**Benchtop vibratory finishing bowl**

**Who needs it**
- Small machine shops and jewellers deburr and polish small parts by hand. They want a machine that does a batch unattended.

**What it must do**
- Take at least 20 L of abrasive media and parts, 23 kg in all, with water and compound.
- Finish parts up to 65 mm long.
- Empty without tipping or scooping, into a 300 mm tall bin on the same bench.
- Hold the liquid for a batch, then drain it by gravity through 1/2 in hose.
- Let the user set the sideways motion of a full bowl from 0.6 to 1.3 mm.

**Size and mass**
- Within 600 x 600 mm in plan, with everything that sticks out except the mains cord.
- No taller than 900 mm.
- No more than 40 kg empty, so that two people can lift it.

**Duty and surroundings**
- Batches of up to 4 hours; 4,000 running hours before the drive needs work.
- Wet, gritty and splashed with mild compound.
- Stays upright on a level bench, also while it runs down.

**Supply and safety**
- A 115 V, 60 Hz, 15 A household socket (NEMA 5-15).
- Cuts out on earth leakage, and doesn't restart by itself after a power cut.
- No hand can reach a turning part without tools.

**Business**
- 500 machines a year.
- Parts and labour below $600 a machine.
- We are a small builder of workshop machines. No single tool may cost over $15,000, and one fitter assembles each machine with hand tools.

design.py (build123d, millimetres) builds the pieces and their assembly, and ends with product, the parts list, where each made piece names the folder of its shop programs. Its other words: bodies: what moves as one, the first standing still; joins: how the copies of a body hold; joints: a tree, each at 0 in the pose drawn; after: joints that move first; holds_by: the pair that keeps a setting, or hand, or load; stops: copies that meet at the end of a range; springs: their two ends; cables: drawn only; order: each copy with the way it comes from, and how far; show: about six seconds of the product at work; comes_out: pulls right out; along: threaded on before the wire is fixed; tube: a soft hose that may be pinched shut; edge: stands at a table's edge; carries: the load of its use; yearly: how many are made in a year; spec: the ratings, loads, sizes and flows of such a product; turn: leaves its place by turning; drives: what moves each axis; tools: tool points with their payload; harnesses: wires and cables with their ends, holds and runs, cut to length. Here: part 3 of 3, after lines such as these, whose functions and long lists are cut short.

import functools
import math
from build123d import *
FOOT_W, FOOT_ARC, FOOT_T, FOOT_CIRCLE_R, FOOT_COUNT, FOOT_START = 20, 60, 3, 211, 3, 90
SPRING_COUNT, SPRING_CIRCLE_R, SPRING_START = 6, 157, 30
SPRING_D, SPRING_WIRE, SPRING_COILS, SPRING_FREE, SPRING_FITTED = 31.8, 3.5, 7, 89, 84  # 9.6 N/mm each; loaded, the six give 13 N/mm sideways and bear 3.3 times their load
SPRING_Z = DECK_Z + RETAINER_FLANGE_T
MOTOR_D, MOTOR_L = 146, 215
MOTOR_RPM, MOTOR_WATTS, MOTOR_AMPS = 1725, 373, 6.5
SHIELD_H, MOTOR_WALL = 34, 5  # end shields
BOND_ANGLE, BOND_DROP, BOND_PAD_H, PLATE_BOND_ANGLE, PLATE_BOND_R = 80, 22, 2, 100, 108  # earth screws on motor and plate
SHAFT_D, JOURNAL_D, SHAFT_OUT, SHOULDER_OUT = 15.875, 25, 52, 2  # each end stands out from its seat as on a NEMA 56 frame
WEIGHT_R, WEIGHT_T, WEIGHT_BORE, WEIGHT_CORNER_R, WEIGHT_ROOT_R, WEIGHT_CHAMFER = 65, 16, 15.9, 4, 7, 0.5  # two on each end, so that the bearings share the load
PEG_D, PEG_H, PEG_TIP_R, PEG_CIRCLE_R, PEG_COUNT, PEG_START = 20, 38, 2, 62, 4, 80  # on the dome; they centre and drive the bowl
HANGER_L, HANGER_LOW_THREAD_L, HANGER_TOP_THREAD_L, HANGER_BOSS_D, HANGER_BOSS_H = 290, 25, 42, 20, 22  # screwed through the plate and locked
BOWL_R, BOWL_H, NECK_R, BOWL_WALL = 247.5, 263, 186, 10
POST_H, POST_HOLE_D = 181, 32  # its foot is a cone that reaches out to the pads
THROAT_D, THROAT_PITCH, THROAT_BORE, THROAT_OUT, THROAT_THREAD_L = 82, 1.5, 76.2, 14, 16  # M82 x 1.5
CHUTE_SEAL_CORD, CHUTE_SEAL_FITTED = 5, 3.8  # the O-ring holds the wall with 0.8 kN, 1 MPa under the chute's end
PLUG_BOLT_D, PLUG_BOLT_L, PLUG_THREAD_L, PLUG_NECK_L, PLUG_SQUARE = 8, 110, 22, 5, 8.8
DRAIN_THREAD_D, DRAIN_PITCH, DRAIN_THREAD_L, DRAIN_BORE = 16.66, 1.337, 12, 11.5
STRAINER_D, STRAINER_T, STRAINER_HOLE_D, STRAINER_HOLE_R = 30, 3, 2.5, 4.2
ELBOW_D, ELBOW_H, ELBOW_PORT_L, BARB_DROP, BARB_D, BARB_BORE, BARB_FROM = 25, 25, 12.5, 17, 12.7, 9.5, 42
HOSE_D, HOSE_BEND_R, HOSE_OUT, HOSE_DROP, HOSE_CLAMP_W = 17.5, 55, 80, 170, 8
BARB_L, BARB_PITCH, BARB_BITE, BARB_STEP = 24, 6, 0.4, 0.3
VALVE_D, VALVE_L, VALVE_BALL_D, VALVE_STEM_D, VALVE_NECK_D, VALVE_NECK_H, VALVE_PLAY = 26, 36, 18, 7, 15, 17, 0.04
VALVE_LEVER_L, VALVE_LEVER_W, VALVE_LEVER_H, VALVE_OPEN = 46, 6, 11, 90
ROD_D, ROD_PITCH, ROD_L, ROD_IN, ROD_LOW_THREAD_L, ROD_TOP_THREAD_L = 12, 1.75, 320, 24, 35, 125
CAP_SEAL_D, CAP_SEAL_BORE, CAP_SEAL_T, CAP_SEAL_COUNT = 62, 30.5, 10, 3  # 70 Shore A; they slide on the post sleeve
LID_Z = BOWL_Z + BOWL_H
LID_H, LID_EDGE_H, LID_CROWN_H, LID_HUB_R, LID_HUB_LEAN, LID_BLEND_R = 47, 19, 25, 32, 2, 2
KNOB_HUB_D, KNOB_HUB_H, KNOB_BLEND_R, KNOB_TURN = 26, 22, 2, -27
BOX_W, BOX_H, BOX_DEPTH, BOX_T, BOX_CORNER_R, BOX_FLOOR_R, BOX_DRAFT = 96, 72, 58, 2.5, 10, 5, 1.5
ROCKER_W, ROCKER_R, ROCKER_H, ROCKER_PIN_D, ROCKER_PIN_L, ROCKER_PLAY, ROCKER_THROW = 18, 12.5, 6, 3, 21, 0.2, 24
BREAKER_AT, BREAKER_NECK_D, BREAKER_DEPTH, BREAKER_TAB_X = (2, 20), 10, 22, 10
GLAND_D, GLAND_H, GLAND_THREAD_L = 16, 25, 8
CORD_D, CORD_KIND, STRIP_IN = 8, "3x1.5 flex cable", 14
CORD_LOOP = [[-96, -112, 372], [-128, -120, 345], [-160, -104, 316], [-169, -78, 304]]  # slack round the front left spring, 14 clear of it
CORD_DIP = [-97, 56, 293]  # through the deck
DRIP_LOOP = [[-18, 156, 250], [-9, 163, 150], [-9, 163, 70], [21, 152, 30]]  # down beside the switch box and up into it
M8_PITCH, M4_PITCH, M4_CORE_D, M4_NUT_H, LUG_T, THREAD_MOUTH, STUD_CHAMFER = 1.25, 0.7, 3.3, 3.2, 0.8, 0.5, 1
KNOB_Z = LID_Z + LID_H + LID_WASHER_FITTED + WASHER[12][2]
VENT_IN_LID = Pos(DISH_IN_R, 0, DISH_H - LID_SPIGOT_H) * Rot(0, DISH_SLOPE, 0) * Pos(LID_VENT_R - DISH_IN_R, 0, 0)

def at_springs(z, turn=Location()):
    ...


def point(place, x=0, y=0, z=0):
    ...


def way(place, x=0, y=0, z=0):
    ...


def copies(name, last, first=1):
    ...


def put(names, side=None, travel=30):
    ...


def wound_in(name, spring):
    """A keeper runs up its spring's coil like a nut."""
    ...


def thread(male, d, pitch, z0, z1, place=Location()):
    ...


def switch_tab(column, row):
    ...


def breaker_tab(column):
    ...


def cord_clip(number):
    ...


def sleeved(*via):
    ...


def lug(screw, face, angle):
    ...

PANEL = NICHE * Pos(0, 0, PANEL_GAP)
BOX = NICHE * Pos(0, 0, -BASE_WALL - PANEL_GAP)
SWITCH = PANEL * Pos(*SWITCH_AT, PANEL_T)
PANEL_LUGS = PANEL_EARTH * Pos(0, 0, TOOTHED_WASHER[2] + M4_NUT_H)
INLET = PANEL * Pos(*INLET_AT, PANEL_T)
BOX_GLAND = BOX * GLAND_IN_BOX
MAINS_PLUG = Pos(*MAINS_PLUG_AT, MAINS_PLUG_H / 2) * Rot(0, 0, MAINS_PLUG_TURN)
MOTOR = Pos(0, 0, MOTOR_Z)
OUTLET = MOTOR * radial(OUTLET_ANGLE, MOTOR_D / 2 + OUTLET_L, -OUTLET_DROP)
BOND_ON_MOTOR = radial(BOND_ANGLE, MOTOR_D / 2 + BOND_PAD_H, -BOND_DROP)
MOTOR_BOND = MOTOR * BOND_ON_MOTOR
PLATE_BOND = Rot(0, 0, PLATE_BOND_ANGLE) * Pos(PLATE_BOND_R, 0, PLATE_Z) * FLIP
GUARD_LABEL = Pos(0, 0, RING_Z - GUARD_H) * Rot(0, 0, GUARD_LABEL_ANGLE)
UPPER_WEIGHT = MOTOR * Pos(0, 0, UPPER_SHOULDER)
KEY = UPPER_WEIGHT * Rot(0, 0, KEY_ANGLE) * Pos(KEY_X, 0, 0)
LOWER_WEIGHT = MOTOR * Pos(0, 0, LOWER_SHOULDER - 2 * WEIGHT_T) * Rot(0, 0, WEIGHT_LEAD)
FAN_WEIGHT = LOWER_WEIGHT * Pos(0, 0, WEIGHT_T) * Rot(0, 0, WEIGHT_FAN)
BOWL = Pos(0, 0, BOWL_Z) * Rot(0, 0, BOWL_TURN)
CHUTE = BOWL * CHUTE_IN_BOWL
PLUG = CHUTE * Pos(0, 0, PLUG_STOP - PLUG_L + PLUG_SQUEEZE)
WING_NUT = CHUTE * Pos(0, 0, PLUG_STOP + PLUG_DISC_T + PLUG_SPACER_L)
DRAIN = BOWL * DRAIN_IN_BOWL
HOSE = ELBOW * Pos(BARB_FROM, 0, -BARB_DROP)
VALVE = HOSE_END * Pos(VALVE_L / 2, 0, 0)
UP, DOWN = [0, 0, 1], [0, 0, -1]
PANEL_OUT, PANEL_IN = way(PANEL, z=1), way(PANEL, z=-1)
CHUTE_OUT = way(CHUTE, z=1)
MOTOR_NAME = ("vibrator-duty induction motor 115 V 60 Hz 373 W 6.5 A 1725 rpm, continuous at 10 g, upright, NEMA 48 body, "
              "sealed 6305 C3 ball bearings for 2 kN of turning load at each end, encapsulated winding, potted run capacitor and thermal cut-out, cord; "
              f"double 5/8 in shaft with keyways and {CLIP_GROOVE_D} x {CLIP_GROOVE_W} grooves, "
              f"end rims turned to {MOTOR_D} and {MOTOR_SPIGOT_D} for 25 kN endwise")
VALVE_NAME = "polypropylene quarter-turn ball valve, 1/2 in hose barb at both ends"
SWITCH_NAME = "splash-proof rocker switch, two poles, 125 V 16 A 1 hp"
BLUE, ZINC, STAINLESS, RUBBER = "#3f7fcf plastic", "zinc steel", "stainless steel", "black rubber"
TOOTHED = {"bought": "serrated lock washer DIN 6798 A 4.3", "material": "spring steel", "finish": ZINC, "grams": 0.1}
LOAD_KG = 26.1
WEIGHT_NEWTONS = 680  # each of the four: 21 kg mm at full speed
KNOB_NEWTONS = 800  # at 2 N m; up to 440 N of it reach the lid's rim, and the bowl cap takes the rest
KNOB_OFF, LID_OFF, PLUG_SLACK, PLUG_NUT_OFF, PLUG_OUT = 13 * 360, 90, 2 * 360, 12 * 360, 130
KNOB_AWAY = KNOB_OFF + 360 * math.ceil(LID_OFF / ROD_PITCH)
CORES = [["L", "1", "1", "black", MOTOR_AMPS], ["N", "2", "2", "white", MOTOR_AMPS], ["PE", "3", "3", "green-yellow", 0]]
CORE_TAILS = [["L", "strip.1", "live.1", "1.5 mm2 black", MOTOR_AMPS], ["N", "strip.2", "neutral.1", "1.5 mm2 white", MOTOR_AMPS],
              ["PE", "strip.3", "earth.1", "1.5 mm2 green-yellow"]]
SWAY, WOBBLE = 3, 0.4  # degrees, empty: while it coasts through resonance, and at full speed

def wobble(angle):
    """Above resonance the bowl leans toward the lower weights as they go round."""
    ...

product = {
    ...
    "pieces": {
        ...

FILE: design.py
        "Knob": {"folder": "knob", "material": "brass CC754S", "finish": "chrome", "threads": [thread(False, ROD_D, ROD_PITCH, 0, KNOB_HUB_H)]},
        "Switch panel": {"folder": "switch_panel", "material": "stainless steel 304", "finish": STAINLESS},
        "Panel gasket": {"folder": "panel_gasket", "material": "foam", "finish": RUBBER},
        "Switch box": {"folder": "switch_box", "material": "ABS V0", "finish": "black plastic"},
        "Motor case": {"bought": MOTOR_NAME, "material": "mild steel S235", "finish": "#2b3733 paint", "grams": 6700,
                       "threads": [thread(False, 4, M4_PITCH, 0, -BOND_PAD_H - MOTOR_WALL, BOND_ON_MOTOR)]},
        "Motor shaft": {"bought": MOTOR_NAME, "material": "steel C45", "finish": "steel", "grams": 2600},
        "Key": {"bought": "square key 3/16 x 1 1/8 in", "material": "steel C45", "finish": "steel", "grams": 5},
        "Shaft clip": {"bought": "DIN6799 12"},
        "Clamp screw": {"bought": "ISO4762 M8x40"},
        "Lock washer": {"bought": "serrated safety washer M8, 8.4 x 13 x 0.8", "material": "spring steel", "finish": ZINC, "grams": 0.5},
        "Deck bolt": {"bought": "ISO4017 M8x45"},
        "Plate screw": {"bought": "ISO7380 M8x60", "material": "stainless steel 304", "finish": "blackened steel"},
        "Deck washer": {"bought": "wide washer ISO 7093 M8", "material": "mild steel S235", "finish": ZINC, "grams": 6},
        "Retainer nut": {"bought": "ISO7040 M8"},
        "Hanger washer": {"bought": "ISO7089 M8"},
        "Hanger nut": {"bought": "ISO7040 M8"},
        "Guard washer": {**TOOTHED},
        "Guard screw": {"bought": "ISO4762 M4x10"},
        "Guard label": {"bought": "printed and laminated vinyl label 70 x 24 mm: WARNING - PULL THE MAINS PLUG BEFORE UNDOING THE GUARD'S SCREWS",
                        "material": "PVC", "finish": "#f2c200 plastic", "grams": 0.7},
        "Jam nut": {"bought": "ISO4035 M12"},
        "Chute seal": {"bought": f"ORING {THROAT_D}x{CHUTE_SEAL_CORD}", "material": "rubber EPDM", "finish": RUBBER},  # 60 Shore A
        "Rim seal": {"bought": "soft closed-cell EPDM sponge cord 6.4 mm, joined into a ring of 362 mm", "material": "foam", "finish": RUBBER, "grams": 15},
        "Vent plug": {"bought": "polyethylene spin-weld plug for a 10 mm hole", "material": "HDPE", "finish": BLUE, "grams": 1},
        "Knob washer": {"bought": "ISO7089 M12", "material": "stainless steel 304", "finish": STAINLESS},
        "Plug bolt": {"bought": "stainless carriage bolt DIN 603 M8x110", "material": "stainless steel 304", "finish": STAINLESS, "grams": 51,
                      "threads": [thread(True, PLUG_BOLT_D, M8_PITCH, PLUG_THREAD_L - PLUG_BOLT_L, -PLUG_BOLT_L)]},
        "Wing nut": {"bought": "DIN315 M8", "material": "brass CW617N", "finish": "brass"},
        "Drain elbow": {"bought": "nylon elbow, G3/8 female to 1/2 in hose barb", "material": "PA6", "finish": "white plastic", "grams": 14,
                        "threads": [thread(False, DRAIN_THREAD_D, DRAIN_PITCH, 0, -ELBOW_PORT_L)]},
        "Drain hose": {"bought": "PVC hose 1/2 x 11/16 in", "material": "PVC", "finish": "clear", "grams": 33, "tube": HOSE_D},
        "Hose clamp": {"bought": "stainless worm-drive hose clip 12-20", "material": "stainless steel 304", "finish": STAINLESS, "grams": 9},
        "Drain valve": {"bought": VALVE_NAME, "material": "PP", "finish": "white plastic", "grams": 17},
        "Valve ball": {"bought": VALVE_NAME, "material": "PP", "finish": "black plastic", "grams": 6},
        "Rocker switch": {"bought": SWITCH_NAME, "material": "PA6 V0", "finish": "black plastic", "grams": 11},
        "Rocker": {"bought": SWITCH_NAME, "material": "PA6 V0", "finish": "red plastic", "grams": 3},
        "Breaker": {"bought": "push-reset thermal circuit breaker 125 V 10 A", "material": "PA6 V0", "finish": "black plastic", "grams": 15,
                    "threads": [thread(True, BREAKER_NECK_D, 1, 0, 9)]},
        "Breaker nut": {"bought": "panel nut M10x1", "material": "brass C360", "finish": "chrome", "grams": 2, "threads": [thread(False, BREAKER_NECK_D, 1, 0, 3)]},
        "Gland": {"bought": "GLAND M16", "finish": "black plastic"},
        "Gland nut": {"bought": "gland locknut M16x1.5", "material": "PA6", "finish": "black plastic", "grams": 2, "threads": [thread(False, GLAND_D, 1.5, 0, 5)]},
        "Earth stud": {"bought": "ISO7045 M4x16"},
        "Earth washer": {**TOOTHED},
        "Earth nut": {"bought": "ISO4032 M4"},
        "Earth screw": {"bought": "ISO7045 M4x8"},
        "Cord clip": {"bought": "nylon P-clip for 8 mm cable", "material": "PA6", "finish": "black plastic", "grams": 1},
        "Panel screw": {"bought": "ISO7045 M4x25", "material": "stainless steel 304", "finish": STAINLESS},
        "Small screw": {"bought": "ISO7045 M4x20", "material": "stainless steel 304", "finish": STAINLESS},
        "Panel spacer": {"bought": "nickel-plated brass spacer 4.3 x 8 x 2", "material": "brass C360", "finish": "chrome", "grams": 0.6},
        "Small washer": {"bought": "ISO7089 M4"},
        "Small nut": {"bought": "ISO10511 M4"},
        "Mains plug": {"bought": "moulded GFCI mains plug NEMA 5-15P 125 V 15 A, manual reset", "material": "PVC", "finish": "black plastic", "grams": 130},
    },
    "bodies": {
        "base": ["Base-1"],
        "shaker": ["Bowl plate-1", *copies("Spring retainer", 12, 7), *copies("Spring keeper", 12, 7), *copies("Retainer nut", 12, 7),
                   *copies("Plate screw", 6), *copies("Plate sleeve", 6), *copies("Plate pad", 4), *copies("Short plate pad", 2),
                   *copies("Peg cap", PEG_COUNT), "Centre rod-1", "Jam nut-1",
                   "Motor case-1", "Motor ring-1", *copies("Hanger", 4), *copies("Hanger washer", 8), *copies("Hanger nut", 8),
                   "Weight guard-1", "Guard label-1", *copies("Guard washer", 4), *copies("Guard screw", 4), *copies("Earth washer", 4, 3), *copies("Earth screw", 2),
                   "Bowl-1", "Post sleeve-1", *copies("Cap seal", CAP_SEAL_COUNT), "Bowl cap-1", "Chute-1", "Chute throat-1", "Chute seal-1", "Rim seal-1",
                   "Drain strainer-1", *copies("Drain gasket", 2), "Drain elbow-1", "Drain hose-1", *copies("Hose clamp", 2),
                   "Drain valve-1"],
        "rotor": ["Motor shaft-1", "Key-1", *copies("Upper weight", 2), *copies("Lock washer", 2), *copies("Clamp screw", 2), *copies("Shaft clip", 2)],
        "lower weight": ["Lower weight-1", "Lock washer-4", "Clamp screw-4"],
        "fan weight": ["Fan weight-1", "Lock washer-3", "Clamp screw-3"],
        "lid": ["Lid-1", "Vent plug-1", "Lid washer-1", "Knob washer-1"],  # the washers lie loose on it once the knob is off
        "knob": ["Knob-1"],
        "plug": ["Chute plug-1", "Inner plug disc-1", "Outer plug disc-1", "Plug spacer-1", "Plug bolt-1"],
        "plug nut": ["Wing nut-1"],
        "valve ball": ["Valve ball-1"],
        "rocker": ["Rocker-1"],
    },
    "joins": [
        *[[name, "Base-1", "snap"] for name in copies("Base pad", FOOT_COUNT)],
        *[[name, "Bowl plate-1", "glue"] for name in copies("Plate pad", 4) + copies("Short plate pad", 2) + copies("Peg cap", PEG_COUNT)],
        # Each spring snaps over the bead of its upper retainer in the same way; the keepers lock both ends, so it can be pulled as well as squeezed
        *[[f"Spring-{k}", f"Spring retainer-{k}", "snap"] for k in range(1, SPRING_COUNT + 1)],
        *[[name, "Motor shaft-1", "clamp"] for name in copies("Upper weight", 2)],
        ["Chute-1", "Chute throat-1", "glue"],  # medium thread locker, on primer; it also keeps the stainless threads from galling
        ["Rim seal-1", "Bowl-1", "press"],
        ["Guard label-1", "Weight guard-1", "glue"],
        ["Vent plug-1", "Lid-1", "weld"],
        *[[name, "Drain hose-1", "clamp"] for name in copies("Hose clamp", 2)],
        ["Drain hose-1", "Drain elbow-1", "press"],
        ["Drain valve-1", "Drain hose-1", "press"],
        ["Plug bolt-1", "Chute plug-1", "press"],
        ["Rocker switch-1", "Switch panel-1", "snap"],
    ],
    "joints": [
        {"name": "shake", "type": "ball", "on": "base", "moves": "shaker", "at": [0, 0, SPRING_Z + SPRING_FITTED / 2], "axis": UP,
         "range": {"tilt": [-SWAY, SWAY], "lean": [-SWAY, SWAY], "turn": [-SWAY, SWAY]}},
        {"name": "motor", "type": "hinge", "on": "shaker", "moves": "rotor", "at": point(MOTOR), "axis": UP},
        {"name": "weight lead", "type": "hinge", "on": "rotor", "moves": "lower weight", "at": point(LOWER_WEIGHT, z=WEIGHT_T / 2), "axis": UP,
         "holds_by": ["Lower weight-1", "Motor shaft-1"]},
        {"name": "amplitude", "type": "hinge", "on": "rotor", "moves": "fan weight", "at": point(FAN_WEIGHT, z=WEIGHT_T / 2), "axis": UP,
         "holds_by": ["Fan weight-1", "Motor shaft-1"]},
        {"name": "knob", "type": "screw", "on": "shaker", "moves": "knob", "at": [0, 0, KNOB_Z], "axis": UP, "pitch": ROD_PITCH,
         "range": [0, KNOB_AWAY], "comes_out": True},
        {"name": "lid", "type": "slide", "on": "shaker", "moves": "lid", "at": [0, 0, LID_Z], "axis": UP, "range": [0, LID_OFF],
         "after": {"knob": KNOB_AWAY}, "comes_out": True, "holds_by": "hand"},
        {"name": "plug nut", "type": "screw", "on": "plug", "moves": "plug nut", "at": point(WING_NUT),
         "axis": CHUTE_OUT, "pitch": M8_PITCH, "range": [0, PLUG_NUT_OFF], "comes_out": True},
        {"name": "plug", "type": "slide", "on": "shaker", "moves": "plug", "at": point(PLUG), "axis": CHUTE_OUT, "range": [0, PLUG_OUT],
         "after": {"plug nut": PLUG_SLACK}, "comes_out": True, "holds_by": ["Chute plug-1", "Chute throat-1"]},
        {"name": "drain", "type": "hinge", "on": "shaker", "moves": "valve ball", "at": point(VALVE), "axis": way(VALVE, z=1),
         "range": [0, VALVE_OPEN], "holds_by": ["Valve ball-1", "Drain valve-1"]},
        {"name": "switch", "type": "hinge", "on": "base", "moves": "rocker", "at": point(SWITCH), "axis": way(SWITCH, x=-1),
         "range": [0, ROCKER_THROW], "holds_by": ["Rocker-1", "Rocker switch-1"]},
    ],
    "stops": [{"joint": "lid", "at": 0, "between": ["Lid-1", "Bowl-1"]}],
    "springs": [{"copy": name, "from": ["base", point(place)], "to": ["shaker", point(place, z=SPRING_FITTED)]}
                for name, place in zip(copies("Spring", SPRING_COUNT), at_springs(SPRING_Z))],
    "drives": [{"joint": "motor", "by": ["Motor case-1", "Motor shaft-1"], "rated": 2.06, "peak": 4.5, "speed": MOTOR_RPM * 6, "brake": False}],
    "tools": [{"on": "Bowl-1", "at": point(BOWL, z=POST_H / 2), "payload_kg": LOAD_KG}],
    "carries": [{"on": ["Bowl-1"], "newtons": round(LOAD_KG * 9.81)}],
    # Supply: 115 V 60 Hz, 6.5 A, from a NEMA 5-15 socket. The plug trips on 5 mA to earth, and stays off after a power cut until it is reset.
    # The mains cord feeds the 10 A breaker and the two-pole switch;
    # the motor cord runs from the switch to the motor, which holds its run capacitor and thermal cut-out.
    # Earth goes to the stud on the panel, on to the motor's frame, and by the bonding lead to the plate.
    "harnesses": [
        {"name": "Mains cord", "after": "Breaker nut-1",
         "ends": {"plug": {"on": "Mains plug-1", "by": "mould", "at": point(MAINS_PLUG), "out": way(MAINS_PLUG, x=-1)},
                  "strip": {"by": "strip", "at": point(INLET, z=-STRIP_IN), "along": PANEL_IN},
                  "live": breaker_tab(1), "neutral": switch_tab(-1, 1), "earth": lug("Earth stud-1", PANEL_LUGS, 45)},
         "holds": {"gland": {"by": "Gland-1", "at": point(INLET, z=GLAND_H / 2), "along": PANEL_IN}},
         "runs": [["plug", 270, point(INLET, 5, -60, 125), "gland", GLAND_H / 2 + STRIP_IN, "strip"],
                  sleeved("strip", 70, point(PANEL, 22, 18, -48), "live"),
                  sleeved("strip", 105, point(PANEL, 18, 6, -44), point(PANEL, -18, 6, -52), "neutral"),
                  ["strip", 115, point(PANEL, 34, -8, -50), point(PANEL, 36, -22, -28), point(PANEL, 20, -22, -10), "earth"]],
         "cables": [{"kind": CORD_KIND, "d": CORD_D, "from": "plug", "to": "strip", "cores": CORES}],
         "wires": CORE_TAILS},
        {"name": "Breaker link", "after": "Breaker nut-1",
         "ends": {"breaker": breaker_tab(-1), "switch": switch_tab(1, 1)},
         "runs": [["breaker", 55, point(PANEL, -13, 16, -53), "switch"]],
         "wires": [["L", "breaker.1", "switch.1", "AWG16 black", MOTOR_AMPS]]},
        {"name": "Motor cord", "after": "Gland nut-2",
         "ends": {"motor": {"on": "Motor case-1", "by": "lead", "at": point(OUTLET), "out": way(OUTLET, z=1)},
                  "strip": {"by": "strip", "at": point(BOX_GLAND, z=-STRIP_IN), "along": way(BOX_GLAND, z=-1)},
                  "live": switch_tab(1, -1), "neutral": switch_tab(-1, -1), "earth": lug("Earth stud-1", PANEL_LUGS * Pos(0, 0, LUG_T), 105)},
         "holds": {"edge": cord_clip(1), "deck": cord_clip(2), "under": cord_clip(3),
                   "gland": {"by": "Gland-2", "at": point(BOX_GLAND, z=GLAND_H / 2), "along": way(BOX_GLAND, z=-1)}},
         "runs": [["motor", 225, *CORD_LOOP, "edge", 51, "deck", 148, CORD_DIP, "under", 385, *DRIP_LOOP, "gland", GLAND_H / 2 + STRIP_IN, "strip"],
                  sleeved("strip", 70, point(PANEL, -5, -6, -52), "live"),
                  sleeved("strip", 85, point(PANEL, -12, -12, -56), "neutral"),
                  ["strip", 105, point(PANEL, 14, 4, -36), point(PANEL, 0, -8, -34), point(PANEL, -6, -25, -24), "earth"]],
         "cables": [{"kind": CORD_KIND, "d": CORD_D, "from": "motor", "to": "strip", "cores": CORES}],
         "wires": CORE_TAILS},
        {"name": "Bonding lead", "after": "@plate earth",
         "ends": {"motor": lug("Earth screw-1", MOTOR_BOND, -120), "plate": lug("Earth screw-2", PLATE_BOND, 90)},
         "runs": [["motor", 110, point(PLATE_BOND, -15, 22, 40), "plate"]],
         "wires": [["PE", "motor.1", "plate.1", "AWG16 green-yellow"]]},
    ],
    "order": [
        put("Base-1"),
        put(copies("Base pad", FOOT_COUNT), DOWN),

        {"group": "motor", "steps": [
            put(["Motor case-1", "Motor shaft-1"]),
            put("Key-1", way(KEY, x=1)),
            put("Upper weight-1", UP, SHAFT_OUT),
            put("Lock washer-1", way(UPPER_WEIGHT, y=1)),
            put("Clamp screw-1", way(UPPER_WEIGHT, y=1), 40),
            put("Upper weight-2", UP),
            put("Lock washer-2", way(UPPER_WEIGHT, y=1)),
            put("Clamp screw-2", way(UPPER_WEIGHT, y=1), 40),
            put("Fan weight-1", DOWN, SHAFT_OUT),
            put("Lock washer-3", way(FAN_WEIGHT, y=1)),
            put("Clamp screw-3", way(FAN_WEIGHT, y=1), 40),
            put("Lower weight-1", DOWN),
            put("Lock washer-4", way(LOWER_WEIGHT, y=1)),
            put("Clamp screw-4", way(LOWER_WEIGHT, y=1), 40),
            put(copies("Shaft clip", 2), [-1, 0, 0])]},
        {"group": "motor earth", "steps": [put("Earth screw-1"), put("Earth washer-3", way(MOTOR_BOND, z=-1))]},
        {"group": "plate earth", "steps": [put("Earth screw-2"), put("Earth washer-4", UP)]},
        {"group": "guard", "steps": [put("Weight guard-1"), put("Guard label-1", way(GUARD_LABEL, x=1))]},
        {"group": "drive", "steps": [
            put("Bowl plate-1"),
            put("Centre rod-1", UP),
            put("Jam nut-1", UP, ROD_L),
            put("@motor", DOWN, 60),
            put("Motor ring-1", DOWN, 60),
            put(copies("Hanger", 4), DOWN, HANGER_L),
            put(copies("Hanger washer", 4), UP),
            put(copies("Hanger nut", 4), UP),
            put(copies("Hanger washer", 8, 5), DOWN),
            put(copies("Hanger nut", 8, 5), DOWN),
            put("@guard", DOWN, 50),
            put(copies("Guard washer", 4), DOWN, 50),
            put(copies("Guard screw", 4), DOWN, 60),
            put("@motor earth", way(MOTOR_BOND, z=1), 12),
            put("@plate earth", DOWN, 12),
            put(copies("Plate pad", 4) + copies("Short plate pad", 2) + copies("Peg cap", PEG_COUNT), UP),
            put(copies("Plate screw", 6), UP, 70),
            put(copies("Spring retainer", 12, 7), DOWN, 40),
            put(copies("Plate sleeve", 6), DOWN, 40),
            put(copies("Spring", SPRING_COUNT), DOWN, 40),
            *map(wound_in, copies("Spring keeper", 12, 7), at_springs(SPRING_Z)),
            put(copies("Retainer nut", 12, 7), DOWN, SPRING_FREE),
            put(copies("Deck bolt", 6), DOWN),
            *map(wound_in, copies("Spring keeper", 6), at_springs(SPRING_Z)),
            put(copies("Deck sleeve", 6), DOWN, 50),
            put(copies("Spring retainer", 6), DOWN, 50)]},
        put("@drive", UP, 280),
        put(copies("Deck washer", 6), DOWN),
        put(copies("Retainer nut", 6), DOWN),  # a spanner between the coils holds each bolt's head
        {"group": "box", "steps": [
            put("Switch box-1"),
            put("Gland-2", way(BOX_GLAND, z=1)),
            {"put": ["Gland nut-2"], "path": [way(BOX_GLAND, z=-12), way(BOX, z=BOX_DEPTH)]},
            put("Panel gasket-2", PANEL_OUT),
            put(copies("Panel spacer", 8, 5), PANEL_OUT)]},
        {"put": ["@box"], "path": [way(PANEL, z=-12), [0, 0, -200]]},
        put(copies("Cord clip", 2), UP),
        put(copies("Small screw", 2), UP),
        put(copies("Small washer", 6, 5), DOWN),
        put(copies("Small nut", 6, 5), DOWN),
        put("Cord clip-3", DOWN),
        put("Small screw-3", DOWN),
        put("Small washer-7", UP),
        put("Small nut-7", UP),
        {"group": "panel", "steps": [
            put("Switch panel-1"),
            put(["Rocker switch-1", "Rocker-1"], PANEL_OUT),
            put(["Gland-1", "Earth stud-1"], PANEL_OUT),
            put(["Breaker-1", "Gland nut-1", "Earth washer-1"], PANEL_IN),
            put("Earth nut-1", PANEL_IN),
            put("Mains plug-1", UP),
            put("Breaker nut-1", PANEL_OUT),
            put("Earth washer-2", PANEL_IN),
            put("Earth nut-2", PANEL_IN),
            put(copies("Panel screw", 4), PANEL_OUT),
            put(copies("Panel spacer", 4), PANEL_IN),
            put("Panel gasket-1", PANEL_IN)]},
        put("@panel", PANEL_OUT, 50),
        put(copies("Small washer", 4), PANEL_IN),
        put(copies("Small nut", 4), PANEL_IN),
        {"group": "hose", "steps": [
            put("Drain hose-1"),
            put("Hose clamp-1", way(HOSE, x=-1)),
            put("Hose clamp-2", DOWN),
            put(["Drain valve-1", "Valve ball-1"], DOWN)]},
        {"group": "throat", "steps": [put("Chute throat-1"), put("Chute seal-1", CHUTE_OUT)]},
        {"group": "bowl", "steps": [
            put("Bowl-1"),
            {"put": ["@throat"], "path": [way(CHUTE, z=-120), [0, 0, BOWL_H]]},
            put("Chute-1", CHUTE_OUT),
            put("Rim seal-1", UP),
            put("Drain gasket-1", UP),
            put("Drain strainer-1", UP),
            put("Drain gasket-2", DOWN),
            put("Drain elbow-1", DOWN),
            put("@hose", way(HOSE, x=1))]},
        put("Post sleeve-1", UP, ROD_L),
        put("@bowl", UP, ROD_L),
        *[put(name, UP, POST_H) for name in copies("Cap seal", CAP_SEAL_COUNT)],
        put("Bowl cap-1", UP, ROD_L / 2),  # its face is wetted with compound, so that it turns on the rubber
        {"group": "plug", "steps": [
            put("Plug bolt-1"),
            *[put(name, CHUTE_OUT, PLUG_BOLT_L + 10) for name in ("Inner plug disc-1", "Chute plug-1", "Outer plug disc-1", "Plug spacer-1", "Wing nut-1")]]},
        put("@plug", CHUTE_OUT, PLUG_OUT),
        {"group": "lid", "steps": [put("Lid-1"), put("Vent plug-1", way(VENT_IN_LID, z=-1))]},
        put("@lid", UP, 100),
        put("Lid washer-1", UP, 40),
        put("Knob washer-1", UP),
        put("Knob-1", UP),
    ],
    "show": [
        {"move": {"switch": ROCKER_THROW}, "seconds": 0.2},
        *[{"move": {"motor": angle, **wobble(angle)}, "seconds": 0.08, "steady": True} for angle in range(60, 2521, 60)],
        {"move": {"switch": 0, "shake.tilt": 0, "shake.lean": 0}, "seconds": 0.2},
        {"move": {"drain": VALVE_OPEN, "knob": KNOB_OFF, "plug nut": PLUG_SLACK}, "seconds": 1},
        {"move": {"knob": KNOB_AWAY}, "seconds": 0.6},
        {"move": {"lid": LID_OFF, "plug": PLUG_OUT}, "seconds": 1},
    ],
    "spec": {
        "grams": 32300,
        "volts": 115,
        "watts": MOTOR_WATTS,
        "size": [546, None, 794],  # over chute and knob
        "mates": [["Motor shaft-1", "keyed shaft 5/8 in", point(UPPER_WEIGHT), UP],
                  ["Upper weight-1", "keyed hub 5/8 in", point(UPPER_WEIGHT), DOWN], ["Drain elbow-1", "G3/8 port"]],
        "loads": [{"on": "Bowl-1", "newtons": round(LOAD_KG * 9.81), "way": DOWN},
                  {"on": "Lid-1", "newtons": KNOB_NEWTONS, "way": DOWN, "at": [0, 0, LID_Z + LID_H]},
                  *[{"on": "Motor case-1", "newtons": 2 * WEIGHT_NEWTONS, "way": [1, 0, 0], "at": point(MOTOR, z=z)} for z in (0, -MOTOR_L)]],
        "flows": [{"of": "water", "bar": 0, "in": point(DRAIN, z=BOWL_WALL - 1),
                   "out": point(VALVE, x=VALVE_L / 2 + BARB_L - 3), "open": {"drain": VALVE_OPEN}, "shut": {"drain": 0}, "bore": STRAINER_HOLE_D}],
    },
}
